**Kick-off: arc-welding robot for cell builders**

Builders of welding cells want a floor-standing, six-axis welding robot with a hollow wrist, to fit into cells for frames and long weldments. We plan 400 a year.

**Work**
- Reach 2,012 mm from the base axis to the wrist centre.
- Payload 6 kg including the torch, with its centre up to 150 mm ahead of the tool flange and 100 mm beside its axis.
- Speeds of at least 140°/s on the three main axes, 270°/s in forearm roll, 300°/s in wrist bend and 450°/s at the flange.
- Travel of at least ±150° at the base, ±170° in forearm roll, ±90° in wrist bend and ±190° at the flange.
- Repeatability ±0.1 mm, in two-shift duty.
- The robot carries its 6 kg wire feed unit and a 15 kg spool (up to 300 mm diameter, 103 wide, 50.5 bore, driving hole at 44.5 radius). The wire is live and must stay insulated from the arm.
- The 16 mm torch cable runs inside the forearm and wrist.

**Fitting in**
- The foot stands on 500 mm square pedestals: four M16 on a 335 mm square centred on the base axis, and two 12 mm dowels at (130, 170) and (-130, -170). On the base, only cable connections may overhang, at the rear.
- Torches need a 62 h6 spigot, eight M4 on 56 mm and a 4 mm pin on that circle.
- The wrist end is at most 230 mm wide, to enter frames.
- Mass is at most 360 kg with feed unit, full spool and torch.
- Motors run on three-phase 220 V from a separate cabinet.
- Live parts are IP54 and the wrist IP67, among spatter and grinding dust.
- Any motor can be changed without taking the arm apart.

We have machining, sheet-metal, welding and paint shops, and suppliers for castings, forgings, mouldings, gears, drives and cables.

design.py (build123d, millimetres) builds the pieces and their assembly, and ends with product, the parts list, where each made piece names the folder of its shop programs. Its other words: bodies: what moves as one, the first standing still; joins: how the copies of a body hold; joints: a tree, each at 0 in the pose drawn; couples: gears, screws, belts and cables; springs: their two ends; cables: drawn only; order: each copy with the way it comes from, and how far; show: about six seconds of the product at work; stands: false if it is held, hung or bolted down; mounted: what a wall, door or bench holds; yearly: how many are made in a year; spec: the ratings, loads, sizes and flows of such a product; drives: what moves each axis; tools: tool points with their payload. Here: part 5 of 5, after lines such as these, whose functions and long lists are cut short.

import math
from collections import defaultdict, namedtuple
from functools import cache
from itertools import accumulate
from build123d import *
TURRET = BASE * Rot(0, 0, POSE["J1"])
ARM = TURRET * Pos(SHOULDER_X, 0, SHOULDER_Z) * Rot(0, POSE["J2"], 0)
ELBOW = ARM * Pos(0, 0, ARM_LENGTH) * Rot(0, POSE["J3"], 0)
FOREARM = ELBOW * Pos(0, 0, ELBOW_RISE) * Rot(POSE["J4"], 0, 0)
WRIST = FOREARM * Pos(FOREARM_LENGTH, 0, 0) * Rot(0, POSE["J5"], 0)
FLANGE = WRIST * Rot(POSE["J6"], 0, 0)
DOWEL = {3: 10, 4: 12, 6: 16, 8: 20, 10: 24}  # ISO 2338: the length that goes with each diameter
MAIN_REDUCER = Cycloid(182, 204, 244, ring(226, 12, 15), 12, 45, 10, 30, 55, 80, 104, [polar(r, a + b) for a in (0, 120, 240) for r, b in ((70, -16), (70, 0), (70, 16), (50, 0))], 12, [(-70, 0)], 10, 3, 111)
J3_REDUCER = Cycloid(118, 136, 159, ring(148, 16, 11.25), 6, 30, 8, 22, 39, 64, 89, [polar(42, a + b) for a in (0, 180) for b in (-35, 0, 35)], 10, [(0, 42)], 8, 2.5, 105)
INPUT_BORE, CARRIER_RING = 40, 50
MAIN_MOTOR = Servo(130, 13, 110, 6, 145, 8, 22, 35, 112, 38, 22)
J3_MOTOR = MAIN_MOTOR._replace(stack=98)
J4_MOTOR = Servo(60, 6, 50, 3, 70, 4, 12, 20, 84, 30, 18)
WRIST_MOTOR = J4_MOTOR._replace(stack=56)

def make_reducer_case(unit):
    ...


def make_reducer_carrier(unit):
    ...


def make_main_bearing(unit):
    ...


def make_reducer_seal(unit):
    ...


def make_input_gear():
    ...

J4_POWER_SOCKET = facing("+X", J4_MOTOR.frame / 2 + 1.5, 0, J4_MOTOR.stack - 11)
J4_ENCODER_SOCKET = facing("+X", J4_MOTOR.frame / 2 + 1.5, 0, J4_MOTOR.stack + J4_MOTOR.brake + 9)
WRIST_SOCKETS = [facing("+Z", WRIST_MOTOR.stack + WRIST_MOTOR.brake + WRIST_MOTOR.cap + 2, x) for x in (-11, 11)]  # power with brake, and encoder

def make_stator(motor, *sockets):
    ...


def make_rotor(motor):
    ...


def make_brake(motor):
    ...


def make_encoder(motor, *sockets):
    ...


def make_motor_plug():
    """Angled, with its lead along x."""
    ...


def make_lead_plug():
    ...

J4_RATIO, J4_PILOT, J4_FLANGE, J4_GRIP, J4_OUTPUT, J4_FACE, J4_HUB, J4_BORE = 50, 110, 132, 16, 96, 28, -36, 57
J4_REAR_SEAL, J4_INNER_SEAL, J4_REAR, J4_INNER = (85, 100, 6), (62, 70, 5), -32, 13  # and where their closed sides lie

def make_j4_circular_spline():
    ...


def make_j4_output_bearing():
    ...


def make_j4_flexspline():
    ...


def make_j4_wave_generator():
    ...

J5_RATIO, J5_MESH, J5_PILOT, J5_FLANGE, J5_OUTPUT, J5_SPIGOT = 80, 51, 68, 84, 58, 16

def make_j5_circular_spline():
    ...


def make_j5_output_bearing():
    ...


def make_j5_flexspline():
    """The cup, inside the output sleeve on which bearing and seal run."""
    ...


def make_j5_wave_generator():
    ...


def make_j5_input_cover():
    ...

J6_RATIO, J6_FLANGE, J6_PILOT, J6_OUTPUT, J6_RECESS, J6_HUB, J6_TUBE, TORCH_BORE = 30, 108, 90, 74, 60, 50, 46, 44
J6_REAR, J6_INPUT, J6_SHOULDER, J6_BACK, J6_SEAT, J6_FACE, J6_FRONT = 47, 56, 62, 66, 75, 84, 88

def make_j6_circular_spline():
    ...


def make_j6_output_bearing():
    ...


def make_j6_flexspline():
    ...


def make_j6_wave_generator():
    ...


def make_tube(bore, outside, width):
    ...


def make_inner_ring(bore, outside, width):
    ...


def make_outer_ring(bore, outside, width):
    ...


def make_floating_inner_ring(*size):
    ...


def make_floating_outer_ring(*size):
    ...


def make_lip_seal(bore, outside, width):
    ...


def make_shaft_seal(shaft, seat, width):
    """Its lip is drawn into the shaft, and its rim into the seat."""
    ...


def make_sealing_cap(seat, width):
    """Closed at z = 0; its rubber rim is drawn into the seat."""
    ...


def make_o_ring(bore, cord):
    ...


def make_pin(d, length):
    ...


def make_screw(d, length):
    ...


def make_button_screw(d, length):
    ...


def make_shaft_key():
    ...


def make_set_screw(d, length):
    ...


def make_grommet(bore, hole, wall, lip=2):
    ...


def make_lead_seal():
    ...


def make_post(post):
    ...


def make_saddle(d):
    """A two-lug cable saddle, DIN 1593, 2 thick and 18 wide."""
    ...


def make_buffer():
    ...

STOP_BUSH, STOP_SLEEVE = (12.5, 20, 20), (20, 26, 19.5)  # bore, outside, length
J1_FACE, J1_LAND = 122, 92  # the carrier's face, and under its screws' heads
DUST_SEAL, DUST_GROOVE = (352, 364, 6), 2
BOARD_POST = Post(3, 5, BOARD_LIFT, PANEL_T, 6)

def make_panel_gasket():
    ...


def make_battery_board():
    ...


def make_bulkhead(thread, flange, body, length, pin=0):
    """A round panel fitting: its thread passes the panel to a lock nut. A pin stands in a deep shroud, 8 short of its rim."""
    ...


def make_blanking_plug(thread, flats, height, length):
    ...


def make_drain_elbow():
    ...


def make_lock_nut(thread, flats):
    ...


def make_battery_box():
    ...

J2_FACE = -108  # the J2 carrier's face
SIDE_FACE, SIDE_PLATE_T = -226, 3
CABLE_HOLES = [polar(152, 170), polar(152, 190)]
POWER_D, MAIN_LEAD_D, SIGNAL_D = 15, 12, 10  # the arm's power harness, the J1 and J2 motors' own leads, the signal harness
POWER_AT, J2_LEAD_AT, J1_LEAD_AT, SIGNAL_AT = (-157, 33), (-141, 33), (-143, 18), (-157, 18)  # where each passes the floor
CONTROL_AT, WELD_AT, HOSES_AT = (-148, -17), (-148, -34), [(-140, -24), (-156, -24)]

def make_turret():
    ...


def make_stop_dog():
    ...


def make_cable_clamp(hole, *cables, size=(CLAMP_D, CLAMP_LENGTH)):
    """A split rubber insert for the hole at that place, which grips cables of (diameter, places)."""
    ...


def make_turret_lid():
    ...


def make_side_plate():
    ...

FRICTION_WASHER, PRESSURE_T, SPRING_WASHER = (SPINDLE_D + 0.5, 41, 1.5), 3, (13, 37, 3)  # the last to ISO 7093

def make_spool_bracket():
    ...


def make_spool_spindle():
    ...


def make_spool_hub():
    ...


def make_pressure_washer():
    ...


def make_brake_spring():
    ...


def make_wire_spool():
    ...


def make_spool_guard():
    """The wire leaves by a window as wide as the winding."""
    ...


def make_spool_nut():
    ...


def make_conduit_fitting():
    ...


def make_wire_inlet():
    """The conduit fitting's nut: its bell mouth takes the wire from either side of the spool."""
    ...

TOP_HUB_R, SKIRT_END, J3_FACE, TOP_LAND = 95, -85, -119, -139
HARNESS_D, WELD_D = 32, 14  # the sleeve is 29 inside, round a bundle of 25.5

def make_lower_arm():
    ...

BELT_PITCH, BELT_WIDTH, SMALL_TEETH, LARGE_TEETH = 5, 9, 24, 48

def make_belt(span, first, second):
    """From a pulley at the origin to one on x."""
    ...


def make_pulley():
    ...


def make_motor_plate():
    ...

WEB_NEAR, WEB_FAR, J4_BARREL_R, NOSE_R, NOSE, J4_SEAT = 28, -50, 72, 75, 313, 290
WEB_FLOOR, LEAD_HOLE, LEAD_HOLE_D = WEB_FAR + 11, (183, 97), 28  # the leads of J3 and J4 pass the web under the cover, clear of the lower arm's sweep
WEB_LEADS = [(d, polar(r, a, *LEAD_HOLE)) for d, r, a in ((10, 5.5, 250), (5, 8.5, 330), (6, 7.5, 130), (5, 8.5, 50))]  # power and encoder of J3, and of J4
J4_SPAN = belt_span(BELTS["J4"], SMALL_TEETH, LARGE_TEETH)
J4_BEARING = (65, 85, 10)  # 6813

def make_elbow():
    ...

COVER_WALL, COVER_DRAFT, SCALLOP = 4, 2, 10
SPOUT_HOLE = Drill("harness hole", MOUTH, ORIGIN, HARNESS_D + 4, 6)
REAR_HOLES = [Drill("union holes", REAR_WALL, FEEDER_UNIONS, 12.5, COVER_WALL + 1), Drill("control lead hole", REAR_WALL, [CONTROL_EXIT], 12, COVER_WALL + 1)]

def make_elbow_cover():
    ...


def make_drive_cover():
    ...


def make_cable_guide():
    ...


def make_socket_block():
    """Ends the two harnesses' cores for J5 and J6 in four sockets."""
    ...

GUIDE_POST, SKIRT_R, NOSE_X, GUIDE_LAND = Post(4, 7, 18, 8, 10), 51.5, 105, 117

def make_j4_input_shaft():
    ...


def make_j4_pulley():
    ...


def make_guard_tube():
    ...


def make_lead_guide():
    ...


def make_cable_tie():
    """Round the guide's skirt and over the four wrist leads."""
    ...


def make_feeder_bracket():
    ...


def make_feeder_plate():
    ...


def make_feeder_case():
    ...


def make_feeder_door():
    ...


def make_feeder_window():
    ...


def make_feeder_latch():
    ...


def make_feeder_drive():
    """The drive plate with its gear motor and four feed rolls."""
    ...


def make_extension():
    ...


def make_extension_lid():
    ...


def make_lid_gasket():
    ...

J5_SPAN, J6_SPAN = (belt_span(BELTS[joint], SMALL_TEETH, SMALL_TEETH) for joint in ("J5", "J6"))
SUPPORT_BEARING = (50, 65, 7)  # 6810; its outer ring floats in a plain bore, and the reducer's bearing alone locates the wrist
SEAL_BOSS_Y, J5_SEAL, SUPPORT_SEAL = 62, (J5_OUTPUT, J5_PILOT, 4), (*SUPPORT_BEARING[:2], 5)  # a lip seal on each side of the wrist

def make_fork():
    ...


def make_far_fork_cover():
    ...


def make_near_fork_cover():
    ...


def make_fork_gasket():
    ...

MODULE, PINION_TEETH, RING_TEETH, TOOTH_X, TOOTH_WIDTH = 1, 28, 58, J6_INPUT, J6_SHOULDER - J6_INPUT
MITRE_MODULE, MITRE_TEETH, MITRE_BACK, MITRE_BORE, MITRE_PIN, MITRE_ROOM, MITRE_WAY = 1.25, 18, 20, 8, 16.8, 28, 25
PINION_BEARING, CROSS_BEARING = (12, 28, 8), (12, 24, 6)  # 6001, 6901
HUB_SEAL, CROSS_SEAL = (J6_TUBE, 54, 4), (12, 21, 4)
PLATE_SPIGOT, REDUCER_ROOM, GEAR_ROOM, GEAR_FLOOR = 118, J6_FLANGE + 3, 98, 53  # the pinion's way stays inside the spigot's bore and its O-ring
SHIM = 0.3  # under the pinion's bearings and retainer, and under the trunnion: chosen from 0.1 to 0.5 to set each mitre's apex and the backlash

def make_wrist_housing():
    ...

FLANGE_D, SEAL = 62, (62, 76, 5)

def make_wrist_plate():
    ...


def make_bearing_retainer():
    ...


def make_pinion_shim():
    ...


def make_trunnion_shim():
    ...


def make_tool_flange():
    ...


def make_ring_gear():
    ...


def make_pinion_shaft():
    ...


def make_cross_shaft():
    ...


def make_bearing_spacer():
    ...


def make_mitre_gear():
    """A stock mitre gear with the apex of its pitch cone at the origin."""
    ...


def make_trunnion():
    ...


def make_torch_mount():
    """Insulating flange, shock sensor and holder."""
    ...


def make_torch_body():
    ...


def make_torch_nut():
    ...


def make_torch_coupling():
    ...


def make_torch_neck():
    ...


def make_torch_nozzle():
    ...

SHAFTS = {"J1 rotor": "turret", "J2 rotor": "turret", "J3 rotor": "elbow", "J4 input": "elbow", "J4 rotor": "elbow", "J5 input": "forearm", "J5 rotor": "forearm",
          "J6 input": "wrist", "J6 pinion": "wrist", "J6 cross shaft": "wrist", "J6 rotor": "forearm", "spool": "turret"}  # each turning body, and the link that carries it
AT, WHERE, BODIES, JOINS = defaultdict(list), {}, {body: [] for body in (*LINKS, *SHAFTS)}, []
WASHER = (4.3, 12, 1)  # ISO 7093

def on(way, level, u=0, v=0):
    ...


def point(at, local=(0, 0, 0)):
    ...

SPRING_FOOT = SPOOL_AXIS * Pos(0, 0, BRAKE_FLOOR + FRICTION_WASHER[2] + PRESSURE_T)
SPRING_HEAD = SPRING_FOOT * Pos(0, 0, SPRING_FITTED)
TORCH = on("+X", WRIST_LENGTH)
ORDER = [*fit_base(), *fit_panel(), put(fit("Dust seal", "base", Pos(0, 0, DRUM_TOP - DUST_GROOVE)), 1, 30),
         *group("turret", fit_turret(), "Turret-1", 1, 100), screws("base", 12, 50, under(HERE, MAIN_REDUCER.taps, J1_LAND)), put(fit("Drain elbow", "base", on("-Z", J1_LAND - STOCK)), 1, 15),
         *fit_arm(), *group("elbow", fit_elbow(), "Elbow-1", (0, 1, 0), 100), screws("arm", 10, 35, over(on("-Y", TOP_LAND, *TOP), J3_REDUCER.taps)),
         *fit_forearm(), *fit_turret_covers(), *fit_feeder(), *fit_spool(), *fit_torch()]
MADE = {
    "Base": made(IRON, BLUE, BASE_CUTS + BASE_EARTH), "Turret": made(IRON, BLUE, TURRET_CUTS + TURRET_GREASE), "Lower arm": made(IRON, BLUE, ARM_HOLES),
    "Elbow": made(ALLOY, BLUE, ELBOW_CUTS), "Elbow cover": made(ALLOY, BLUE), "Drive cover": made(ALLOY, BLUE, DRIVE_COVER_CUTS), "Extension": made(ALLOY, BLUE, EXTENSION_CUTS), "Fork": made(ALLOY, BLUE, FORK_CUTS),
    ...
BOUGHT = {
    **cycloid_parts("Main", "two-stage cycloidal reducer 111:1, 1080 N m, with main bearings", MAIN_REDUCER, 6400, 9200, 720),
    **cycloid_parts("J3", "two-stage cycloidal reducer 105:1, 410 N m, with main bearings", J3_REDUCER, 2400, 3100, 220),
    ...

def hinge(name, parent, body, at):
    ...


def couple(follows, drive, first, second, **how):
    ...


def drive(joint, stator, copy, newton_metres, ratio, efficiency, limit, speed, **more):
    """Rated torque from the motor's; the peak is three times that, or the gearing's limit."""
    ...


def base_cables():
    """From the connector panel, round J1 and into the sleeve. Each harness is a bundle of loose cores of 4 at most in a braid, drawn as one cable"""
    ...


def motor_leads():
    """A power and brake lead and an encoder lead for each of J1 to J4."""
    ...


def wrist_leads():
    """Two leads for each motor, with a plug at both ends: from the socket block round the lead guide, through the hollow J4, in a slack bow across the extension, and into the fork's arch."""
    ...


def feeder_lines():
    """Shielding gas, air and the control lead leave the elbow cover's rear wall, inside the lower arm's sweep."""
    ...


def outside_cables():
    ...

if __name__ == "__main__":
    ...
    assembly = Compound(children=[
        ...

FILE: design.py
        AT["Drain union"][0] * make_blanking_plug(12, 17, 6, 16),  # Drain union-1
        AT["Drain elbow"][0] * make_drain_elbow(),  # Drain elbow-1
        AT["Welding terminal"][0] * make_bulkhead(24, 36, 35, 45, 13),  # Welding terminal-1
        AT["Feeder socket"][0] * make_bulkhead(24, 32, 26, 24),  # Feeder socket-1
        *[at * make_bulkhead(12, 17, 14, 22) for at in AT["Gas union"]],  # Gas union
        *[at * make_lock_nut(24, 30) for at in AT["Lock nut M24"]],  # Lock nut M24
        *[at * make_lock_nut(12, 17) for at in AT["Lock nut M12"]],  # Lock nut M12
        *[at * make_post(BOARD_POST) for at in AT["Board post"]],  # Board post
        AT["Battery board"][0] * make_battery_board(),  # Battery board-1
        AT["Battery box"][0] * make_battery_box(),  # Battery box-1
        *[at * make_tube(*WASHER) for at in AT["Washer"]],  # Washer
        AT["Panel gasket"][0] * make_panel_gasket(),  # Panel gasket-1
        AT["Dust seal"][0] * make_lip_seal(*DUST_SEAL),  # Dust seal-1
        AT["Turret"][0] * make_turret(),  # Turret-1
        AT["Stop dog"][0] * make_stop_dog(),  # Stop dog-1
        *[at * make_set_screw(8, 10) for at in AT["Grease plug"]],  # Grease plug
        *[at * make_cable_clamp(CABLE_HOLES[0], (POWER_D, [POWER_AT]), (MAIN_LEAD_D, [J1_LEAD_AT, J2_LEAD_AT]), (SIGNAL_D, [SIGNAL_AT])) for at in AT["Harness insert"]],  # Harness insert
        *[at * make_cable_clamp(CABLE_HOLES[1], (WELD_D, [WELD_AT]), (8, [CONTROL_AT]), (6, HOSES_AT)) for at in AT["Welding line insert"]],  # Welding line insert
        *[at * make_stator(MAIN_MOTOR) for at in AT["Main motor stator"]],  # Main motor stator
        *[at * make_rotor(MAIN_MOTOR) for at in AT["Main motor rotor"]],  # Main motor rotor
        *[at * make_brake(MAIN_MOTOR) for at in AT["Main motor brake"]],  # Main motor brake
        *[at * make_encoder(MAIN_MOTOR) for at in AT["Main motor encoder"]],  # Main motor encoder
        *[at * make_o_ring(107, 2) for at in AT["Motor O-ring"]],  # Motor O-ring
        *[at * make_reducer_case(MAIN_REDUCER) for at in AT["Main reducer case"]],  # Main reducer case
        *[at * make_reducer_carrier(MAIN_REDUCER) for at in AT["Main reducer carrier"]],  # Main reducer carrier
        *[at * make_reducer_seal(MAIN_REDUCER) for at in AT["Main reducer seal"]],  # Main reducer seal
        *[at * make_main_bearing(MAIN_REDUCER) for at in AT["Main reducer bearing"]],  # Main reducer bearing
        *[at * make_o_ring(199, 3) for at in AT["Main reducer O-ring"]],  # Main reducer O-ring
        *[at * make_input_gear() for at in AT["Main reducer input gear"]],  # Main reducer input gear
        *[at * make_o_ring(CARRIER_RING, 3) for at in AT["Carrier O-ring"]],  # Carrier O-ring
        AT["Lower arm"][0] * make_lower_arm(),  # Lower arm-1
        *[at * make_buffer() for at in AT["Buffer"]],  # Buffer
        *[at * make_saddle(HARNESS_D) for at in AT["Harness saddle"]],  # Harness saddle
        *[at * make_saddle(WELD_D) for at in AT["Welding cable saddle"]],  # Welding cable saddle
        AT["Elbow"][0] * make_elbow(),  # Elbow-1
        AT["J3 motor stator"][0] * make_stator(J3_MOTOR),  # J3 motor stator-1
        AT["J3 motor rotor"][0] * make_rotor(J3_MOTOR),  # J3 motor rotor-1
        AT["J3 motor brake"][0] * make_brake(J3_MOTOR),  # J3 motor brake-1
        AT["J3 motor encoder"][0] * make_encoder(J3_MOTOR),  # J3 motor encoder-1
        AT["J3 reducer case"][0] * make_reducer_case(J3_REDUCER),  # J3 reducer case-1
        AT["J3 reducer carrier"][0] * make_reducer_carrier(J3_REDUCER),  # J3 reducer carrier-1
        AT["J3 reducer seal"][0] * make_reducer_seal(J3_REDUCER),  # J3 reducer seal-1
        *[at * make_main_bearing(J3_REDUCER) for at in AT["J3 reducer bearing"]],  # J3 reducer bearing
        AT["J3 reducer O-ring"][0] * make_o_ring(132, 2.5),  # J3 reducer O-ring-1
        AT["J3 reducer input gear"][0] * make_input_gear(),  # J3 reducer input gear-1
        *[at * make_tube(*STOP_BUSH) for at in AT["Stop bush"]],  # Stop bush
        *[at * make_tube(*STOP_SLEEVE) for at in AT["Stop sleeve"]],  # Stop sleeve
        AT["Lead grommet"][0] * make_cable_clamp(LEAD_HOLE, *((d, [at]) for d, at in WEB_LEADS), size=(LEAD_HOLE_D, WEB_FLOOR - WEB_FAR)),  # Lead grommet-1
        *[at * make_lead_seal() for at in AT["Lead seal"]],  # Lead seal
        AT["J4 circular spline"][0] * make_j4_circular_spline(),  # J4 circular spline-1
        AT["J4 output bearing"][0] * make_j4_output_bearing(),  # J4 output bearing-1
        AT["J4 flexspline"][0] * make_j4_flexspline(),  # J4 flexspline-1
        AT["J4 wave generator"][0] * make_j4_wave_generator(),  # J4 wave generator-1
        AT["J4 rear seal"][0] * make_shaft_seal(*J4_REAR_SEAL),  # J4 rear seal-1
        AT["J4 inner seal"][0] * make_shaft_seal(*J4_INNER_SEAL),  # J4 inner seal-1
        AT["J4 input shaft"][0] * make_j4_input_shaft(),  # J4 input shaft-1
        AT["J4 bearing inner ring"][0] * make_inner_ring(*J4_BEARING),  # J4 bearing inner ring-1
        AT["J4 bearing outer ring"][0] * make_outer_ring(*J4_BEARING),  # J4 bearing outer ring-1
        AT["J4 motor stator"][0] * make_stator(J4_MOTOR, J4_POWER_SOCKET),  # J4 motor stator-1
        AT["J4 motor rotor"][0] * make_rotor(J4_MOTOR),  # J4 motor rotor-1
        AT["J4 motor brake"][0] * make_brake(J4_MOTOR),  # J4 motor brake-1
        AT["J4 motor encoder"][0] * make_encoder(J4_MOTOR, J4_ENCODER_SOCKET),  # J4 motor encoder-1
        *[at * make_motor_plug() for at in AT["Motor plug"]],  # Motor plug
        *[at * make_motor_plug() for at in AT["Encoder plug"]],  # Encoder plug
        AT["Socket block"][0] * make_socket_block(),  # Socket block-1
        *[at * make_lead_plug() for at in AT["Lead plug"]],  # Lead plug
        *[at * make_lead_plug() for at in AT["Encoder lead plug"]],  # Encoder lead plug
        *[at * make_motor_plate() for at in AT["Motor plate"]],  # Motor plate
        *[at * make_pulley() for at in AT["Pulley"]],  # Pulley
        *[at * make_set_screw(4, 8) for at in AT["Pulley set screw"]],  # Pulley set screw
        *[at * make_button_screw(4, 12) for at in AT["Button screw"]],  # Button screw
        AT["J4 belt"][0] * make_belt(J4_SPAN, LARGE_TEETH, SMALL_TEETH),  # J4 belt-1
        AT["J4 pulley"][0] * make_j4_pulley(),  # J4 pulley-1
        *[at * make_post(GUIDE_POST) for at in AT["Guide post"]],  # Guide post
        AT["Lead guide"][0] * make_lead_guide(),  # Lead guide-1
        AT["Cable tie"][0] * make_cable_tie(),  # Cable tie-1
        AT["Drive cover"][0] * make_drive_cover(),  # Drive cover-1
        *[at * make_cable_guide() for at in AT["Cable guide"]],  # Cable guide
        AT["Elbow cover"][0] * make_elbow_cover(),  # Elbow cover-1
        AT["Harness grommet"][0] * make_grommet(HARNESS_D - 1, SPOUT_HOLE.d, COVER_WALL),  # Harness grommet-1
        AT["Control lead grommet"][0] * make_grommet(8, REAR_HOLES[1].d, COVER_WALL, 1),  # Control lead grommet-1
        AT["Guard tube"][0] * make_guard_tube(),  # Guard tube-1
        AT["Extension"][0] * make_extension(),  # Extension-1
        AT["Fork"][0] * make_fork(),  # Fork-1
        AT["Pinion shaft"][0] * make_pinion_shaft(),  # Pinion shaft-1
        *[at * make_inner_ring(*PINION_BEARING) for at in AT["Pinion bearing inner ring"]],  # Pinion bearing inner ring
        *[at * make_outer_ring(*PINION_BEARING) for at in AT["Pinion bearing outer ring"]],  # Pinion bearing outer ring
        AT["Bearing spacer"][0] * make_bearing_spacer(),  # Bearing spacer-1
        AT["Pinion shim"][0] * make_pinion_shim(),  # Pinion shim-1
        *[at * make_tube(4.1, 8, SHIM) for at in AT["Retainer shim"]],  # Retainer shim
        AT["Trunnion shim"][0] * make_trunnion_shim(),  # Trunnion shim-1
        AT["Sealing cap"][0] * make_sealing_cap(MITRE_ROOM, 4),  # Sealing cap-1
        *[at * make_mitre_gear() for at in AT["Mitre gear"]],  # Mitre gear
        *[at * make_pin(3.04, 16) for at in AT["Spring pin"]],  # Spring pin
        AT["Wrist plate"][0] * make_wrist_plate(),  # Wrist plate-1
        AT["J6 circular spline"][0] * make_j6_circular_spline(),  # J6 circular spline-1
        AT["J6 output bearing"][0] * make_j6_output_bearing(),  # J6 output bearing-1
        AT["J6 flexspline"][0] * make_j6_flexspline(),  # J6 flexspline-1
        AT["J6 wave generator"][0] * make_j6_wave_generator(),  # J6 wave generator-1
        AT["Bearing retainer"][0] * make_bearing_retainer(),  # Bearing retainer-1
        AT["Ring gear"][0] * make_ring_gear(),  # Ring gear-1
        AT["Tool flange"][0] * make_tool_flange(),  # Tool flange-1
        AT["Flange seal"][0] * make_shaft_seal(*SEAL),  # Flange seal-1
        AT["Hub seal"][0] * make_shaft_seal(*HUB_SEAL),  # Hub seal-1
        AT["Cross seal"][0] * make_shaft_seal(*CROSS_SEAL),  # Cross seal-1
        AT["J5 seal"][0] * make_shaft_seal(*J5_SEAL),  # J5 seal-1
        AT["Support seal"][0] * make_shaft_seal(*SUPPORT_SEAL),  # Support seal-1
        AT["Tool pin"][0] * make_pin(4, 12),  # Tool pin-1
        AT["Plate O-ring"][0] * make_o_ring(PLATE_SPIGOT, 1.5),  # Plate O-ring-1
        AT["Trunnion O-ring"][0] * make_o_ring(MITRE_ROOM, 1.5),  # Trunnion O-ring-1
        AT["Wrist housing"][0] * make_wrist_housing(),  # Wrist housing-1
        AT["J5 flexspline"][0] * make_j5_flexspline(),  # J5 flexspline-1
        AT["J5 output bearing"][0] * make_j5_output_bearing(),  # J5 output bearing-1
        AT["J5 circular spline"][0] * make_j5_circular_spline(),  # J5 circular spline-1
        AT["J5 wave generator"][0] * make_j5_wave_generator(),  # J5 wave generator-1
        AT["J5 input cover"][0] * make_j5_input_cover(),  # J5 input cover-1
        AT["Cross shaft"][0] * make_cross_shaft(),  # Cross shaft-1
        *[at * make_inner_ring(*CROSS_BEARING) for at in AT["Cross bearing inner ring"]],  # Cross bearing inner ring
        *[at * make_outer_ring(*CROSS_BEARING) for at in AT["Cross bearing outer ring"]],  # Cross bearing outer ring
        AT["Trunnion"][0] * make_trunnion(),  # Trunnion-1
        AT["Support bearing inner ring"][0] * make_floating_inner_ring(*SUPPORT_BEARING),  # Support bearing inner ring-1
        AT["Support bearing outer ring"][0] * make_floating_outer_ring(*SUPPORT_BEARING),  # Support bearing outer ring-1
        AT["Shaft key"][0] * make_shaft_key(),  # Shaft key-1
        *[at * make_stator(WRIST_MOTOR) for at in AT["Wrist motor stator"]],  # Wrist motor stator
        *[at * make_rotor(WRIST_MOTOR) for at in AT["Wrist motor rotor"]],  # Wrist motor rotor
        *[at * make_brake(WRIST_MOTOR) for at in AT["Wrist motor brake"]],  # Wrist motor brake
        *[at * make_encoder(WRIST_MOTOR, *WRIST_SOCKETS) for at in AT["Wrist motor encoder"]],  # Wrist motor encoder
        AT["J5 belt"][0] * make_belt(J5_SPAN, SMALL_TEETH, SMALL_TEETH),  # J5 belt-1
        AT["J6 belt"][0] * make_belt(J6_SPAN, SMALL_TEETH, SMALL_TEETH),  # J6 belt-1
        *[at * make_fork_gasket() for at in AT["Fork gasket"]],  # Fork gasket
        AT["Far fork cover"][0] * make_far_fork_cover(),  # Far fork cover-1
        AT["Near fork cover"][0] * make_near_fork_cover(),  # Near fork cover-1
        *[at * make_lid_gasket() for at in AT["Lid gasket"]],  # Lid gasket
        *[at * make_extension_lid() for at in AT["Extension lid"]],  # Extension lid
        AT["Side plate"][0] * make_side_plate(),  # Side plate-1
        AT["Blanking plug"][0] * make_blanking_plug(16, 20, 4, 10),  # Blanking plug-1
        AT["Welding cable grommet"][0] * make_grommet(WELD_D, 24, SIDE_PLATE_T),  # Welding cable grommet-1
        AT["Turret lid"][0] * make_turret_lid(),  # Turret lid-1
        AT["Feeder case"][0] * make_feeder_case(),  # Feeder case-1
        AT["Feeder door"][0] * make_feeder_door(),  # Feeder door-1
        AT["Feeder window"][0] * make_feeder_window(),  # Feeder window-1
        AT["Feeder latch"][0] * make_feeder_latch(),  # Feeder latch-1
        AT["Feeder drive"][0] * make_feeder_drive(),  # Feeder drive-1
        AT["Feeder bracket"][0] * make_feeder_bracket(),  # Feeder bracket-1
        AT["Feeder plate"][0] * make_feeder_plate(),  # Feeder plate-1
        AT["Spool bracket"][0] * make_spool_bracket(),  # Spool bracket-1
        AT["Spool guard"][0] * make_spool_guard(),  # Spool guard-1
        AT["Spool hub"][0] * make_spool_hub(),  # Spool hub-1
        AT["Spool spindle"][0] * make_spool_spindle(),  # Spool spindle-1
        AT["Drive pin"][0] * make_pin(8.04, 20),  # Drive pin-1
        *[at * make_tube(*FRICTION_WASHER) for at in AT["Friction washer"]],  # Friction washer
        AT["Pressure washer"][0] * make_pressure_washer(),  # Pressure washer-1
        AT["Brake spring"][0] * make_brake_spring(),  # Brake spring-1
        AT["Spring washer"][0] * make_tube(*SPRING_WASHER),  # Spring washer-1
        AT["Brake screw"][0] * make_screw(12, 40),  # Brake screw-1
        AT["Wire inlet"][0] * make_wire_inlet(),  # Wire inlet-1
        AT["Conduit fitting"][0] * make_conduit_fitting(),  # Conduit fitting-1
        AT["Lock nut M16"][0] * make_lock_nut(16, 22),  # Lock nut M16-1
        AT["Wire spool"][0] * make_wire_spool(),  # Wire spool-1
        AT["Spool nut"][0] * make_spool_nut(),  # Spool nut-1
        AT["Torch mount"][0] * make_torch_mount(),  # Torch mount-1
        AT["Torch coupling"][0] * make_torch_coupling(),  # Torch coupling-1
        AT["Torch body"][0] * make_torch_body(),  # Torch body-1
        AT["Torch nut"][0] * make_torch_nut(),  # Torch nut-1
        AT["Torch neck"][0] * make_torch_neck(),  # Torch neck-1
        AT["Torch nozzle"][0] * make_torch_nozzle(),  # Torch nozzle-1
        *[at * make_pin(3, DOWEL[3]) for at in AT["Dowel 3"]],  # Dowel 3
        AT["Dowel 4"][0] * make_pin(4, DOWEL[4]),  # Dowel 4-1
        *[at * make_pin(6, DOWEL[6]) for at in AT["Dowel 6"]],  # Dowel 6
        AT["Dowel 8"][0] * make_pin(8, DOWEL[8]),  # Dowel 8-1
        *[at * make_pin(10, DOWEL[10]) for at in AT["Dowel 10"]],  # Dowel 10
        *[at * make_screw(3, 6) for at in AT["Screw M3x6"]],  # Screw M3x6
        *[at * make_screw(3, 14) for at in AT["Screw M3x14"]],  # Screw M3x14
        *[at * make_screw(3, 16) for at in AT["Screw M3x16"]],  # Screw M3x16
        AT["Screw M4x5"][0] * make_screw(4, 5),  # Screw M4x5-1
        *[at * make_screw(4, 8) for at in AT["Screw M4x8"]],  # Screw M4x8
        *[at * make_screw(4, 10) for at in AT["Screw M4x10"]],  # Screw M4x10
        *[at * make_screw(4, 12) for at in AT["Screw M4x12"]],  # Screw M4x12
        *[at * make_screw(4, 14) for at in AT["Screw M4x14"]],  # Screw M4x14
        *[at * make_screw(4, 16) for at in AT["Screw M4x16"]],  # Screw M4x16
        *[at * make_screw(4, 25) for at in AT["Screw M4x25"]],  # Screw M4x25
        *[at * make_screw(5, 12) for at in AT["Screw M5x12"]],  # Screw M5x12
        *[at * make_screw(5, 20) for at in AT["Screw M5x20"]],  # Screw M5x20
        *[at * make_screw(5, 25) for at in AT["Screw M5x25"]],  # Screw M5x25
        *[at * make_screw(6, 10) for at in AT["Screw M6x10"]],  # Screw M6x10
        *[at * make_screw(6, 12) for at in AT["Screw M6x12"]],  # Screw M6x12
        *[at * make_screw(6, 16) for at in AT["Screw M6x16"]],  # Screw M6x16
        *[at * make_screw(6, 20) for at in AT["Screw M6x20"]],  # Screw M6x20
        *[at * make_screw(6, 25) for at in AT["Screw M6x25"]],  # Screw M6x25
        *[at * make_screw(6, 30) for at in AT["Screw M6x30"]],  # Screw M6x30
        *[at * make_screw(8, 20) for at in AT["Screw M8x20"]],  # Screw M8x20
        *[at * make_screw(8, 25) for at in AT["Screw M8x25"]],  # Screw M8x25
        *[at * make_screw(8, 30) for at in AT["Screw M8x30"]],  # Screw M8x30
        *[at * make_screw(10, 25) for at in AT["Screw M10x25"]],  # Screw M10x25
        *[at * make_screw(10, 35) for at in AT["Screw M10x35"]],  # Screw M10x35
        *[at * make_screw(12, 40) for at in AT["Screw M12x40"]],  # Screw M12x40
        *[at * make_screw(12, 45) for at in AT["Screw M12x45"]],  # Screw M12x45
        *[at * make_screw(12, 50) for at in AT["Screw M12x50"]],  # Screw M12x50
    ])

product = {
    "name": "Six-axis hollow-wrist welding robot, 2012 reach",
    "yearly": 400,

    "pieces": {**{name: {"folder": name.lower().replace(" ", "_"), **piece} for name, piece in MADE.items()}, **BOUGHT},
    "bodies": BODIES,
    "joins": JOINS,
    "joints": [
        hinge("J1", "base", "turret", TURRET * on("+Z", J1_FACE)), hinge("J2", "turret", "arm", ARM * on("+Y", J2_FACE)), hinge("J3", "arm", "elbow", ELBOW * on("+Y", J3_FACE)),
        hinge("J4", "elbow", "forearm", FOREARM * on("+X", J4_SEAT)), hinge("J5", "forearm", "wrist", WRIST * on("+Y", 0)), hinge("J6", "wrist", "flange", FLANGE * on("+X", J6_SEAT)),
        *(hinge(body, link, body, WHERE[BODIES[body][0]]) for body, link in SHAFTS.items()),
    ],
    "couples": [
        couple("J1 rotor", "J1", "Main reducer input gear-1", "Main reducer carrier-1", ratio=-MAIN_REDUCER.ratio, unit=True),
        couple("J2 rotor", "J2", "Main reducer input gear-2", "Main reducer carrier-2", ratio=MAIN_REDUCER.ratio, unit=True),
        couple("J3 rotor", "J3", "J3 reducer input gear-1", "J3 reducer carrier-1", ratio=-J3_REDUCER.ratio, unit=True),
        couple("J4 input", "J4", "J4 wave generator-1", "J4 flexspline-1", ratio=-J4_RATIO, unit=True),
        couple("J4 rotor", "J4 input", "Pulley-1", "J4 pulley-1", belt="J4 belt-1"),
        couple("J5 input", "J5", "J5 wave generator-1", "J5 flexspline-1", ratio=J5_RATIO, unit=True),
        couple("J5 rotor", "J5 input", "Pulley-2", "Pulley-4", belt="J5 belt-1"),
        couple("J6 input", "J6", "J6 wave generator-1", "J6 flexspline-1", ratio=-J6_RATIO, unit=True),
        couple("J6 pinion", "J6 input", "Pinion shaft-1", "Ring gear-1", ratio=-RING_TEETH / PINION_TEETH),
        couple("J6 cross shaft", "J6 pinion", "Mitre gear-2", "Mitre gear-1", ratio=-1),
        # J5's own turn adds to this belt's travel, and the controller takes it out: see "with" under drives
        couple("J6 rotor", "J6 cross shaft", "Pulley-3", "Pulley-5", belt="J6 belt-1"),
    ],
    "springs": [{"copy": "Brake spring-1", "from": ["turret", point(TURRET * SPRING_FOOT)], "to": ["turret", point(TURRET * SPRING_HEAD)]}],
    "drives": [
        drive("J1", "Main", 1, 11.5, MAIN_REDUCER.ratio, 0.82, 2690, 160), drive("J2", "Main", 2, 11.5, MAIN_REDUCER.ratio, 0.82, 2690, 160), drive("J3", "J3", 1, 4.8, J3_REDUCER.ratio, 0.8, 1020, 169),
        drive("J4", "J4", 1, 1.27, J4_RATIO * LARGE_TEETH / SMALL_TEETH, 0.7, 200, 301), drive("J5", "Wrist", 1, 0.64, J5_RATIO, 0.68, 74, 338),
        drive("J6", "Wrist", 2, 0.64, J6_RATIO * RING_TEETH / PINION_TEETH, 0.6, 74, 535, **{"with": "J5"}),
    ],
    "tools": [{"on": "Tool flange-1", "at": point(FLANGE * TORCH), "payload_kg": 6}],
    # Rails, all from the controller's cabinet, whose two-channel stop circuit drops the drives' contactor and every brake:
    #   220 V three-phase from six servo drives, over the power connector, each fused at its drive:
    #     J1 and J2 15 A (45 peak) on 50 A contacts, each in a lead of its own, 4 x 2.5 mm2; J3 7 A (21) on 50 A contacts and 1.5 mm2 cores of the arm's power harness;
    #     J4 2.6 A (8), J5 and J6 1.6 A (5) on 10 A contacts and 0.5 mm2 cores of that harness, J5 and J6 by way of the socket block, a lead of 6 cores and M-coded plugs
    #   earth over the power connector to the panel's screw, and with each power lead to its motor's frame and link; the base has a screw of its own for the site's earth
    #   24 V 4 A from the brake relays, over 10 A contacts of the power connector: a pair in each motor's power lead (0.9 A on J1 to J3, 0.3 A on J4 to J6)
    #   5 V 1.2 A and serial data from each drive's encoder input, over the second connector and the signal harness to each encoder; J4 to J6 have A-coded plugs, each on a screened lead of its own
    #   3.6 V 1 mA from the battery box, through the battery board's fuse and diodes into the signal harness, for the encoders' turn counters
    #   24 V 4 A from the welding source, over the feeder socket and control lead: feed motor, gas valve, and the shock sensor's contact in the torch cable to the stop circuit
    #   350 A from the welding source, over the welding terminal and welding cable to the feeder, and on in the torch cable with wire and gas; the plastic spool, hub, wire inlet, conduit end and conduit keep the live wire off the robot
    # Shielding gas and air run from the two unions through hoses in the sleeve and two more unions in the elbow cover to the feeder's valve.
    "cables": base_cables() + motor_leads() + wrist_leads() + feeder_lines() + outside_cables(),
    "order": ORDER,
    "show": [
        {"move": {"J1": -35, "J2": 42, "J3": 8, "J4": 12, "J5": -34}, "seconds": 1.2},
        {"move": {"J1": 0, "J2": 33, "J3": 20, "J5": -37, "J6": 35, "spool": -20}, "seconds": 1.0, "steady": True},
        {"move": {"J1": 35, "J2": 42, "J3": 8, "J5": -34, "J6": 70, "spool": -40}, "seconds": 1.0, "steady": True},
        {"move": {"J4": 55, "J5": -10, "J6": -160}, "seconds": 1.2},
        {"move": {"J1": 0, "J2": 0, "J3": 0, "J4": 0, "J5": 0, "J6": 0}, "seconds": 1.6},
    ],
    "stands": False,
    "mounted": ["Base-1"],
    # IP54 is that of the live parts (sealed motors, plugs and panel); the cable ways and the J4 bore are open and drain
    # The wrist motors lose about 50 W, through their plates into the fork, which stays closed for the wrist's IP67.
    "spec": {"grams": 322000, "volts": 220, "ip": 54, "mates": [["Base-1", "holes 335"], ["Tool flange-1", "PCD 56"]]},
}
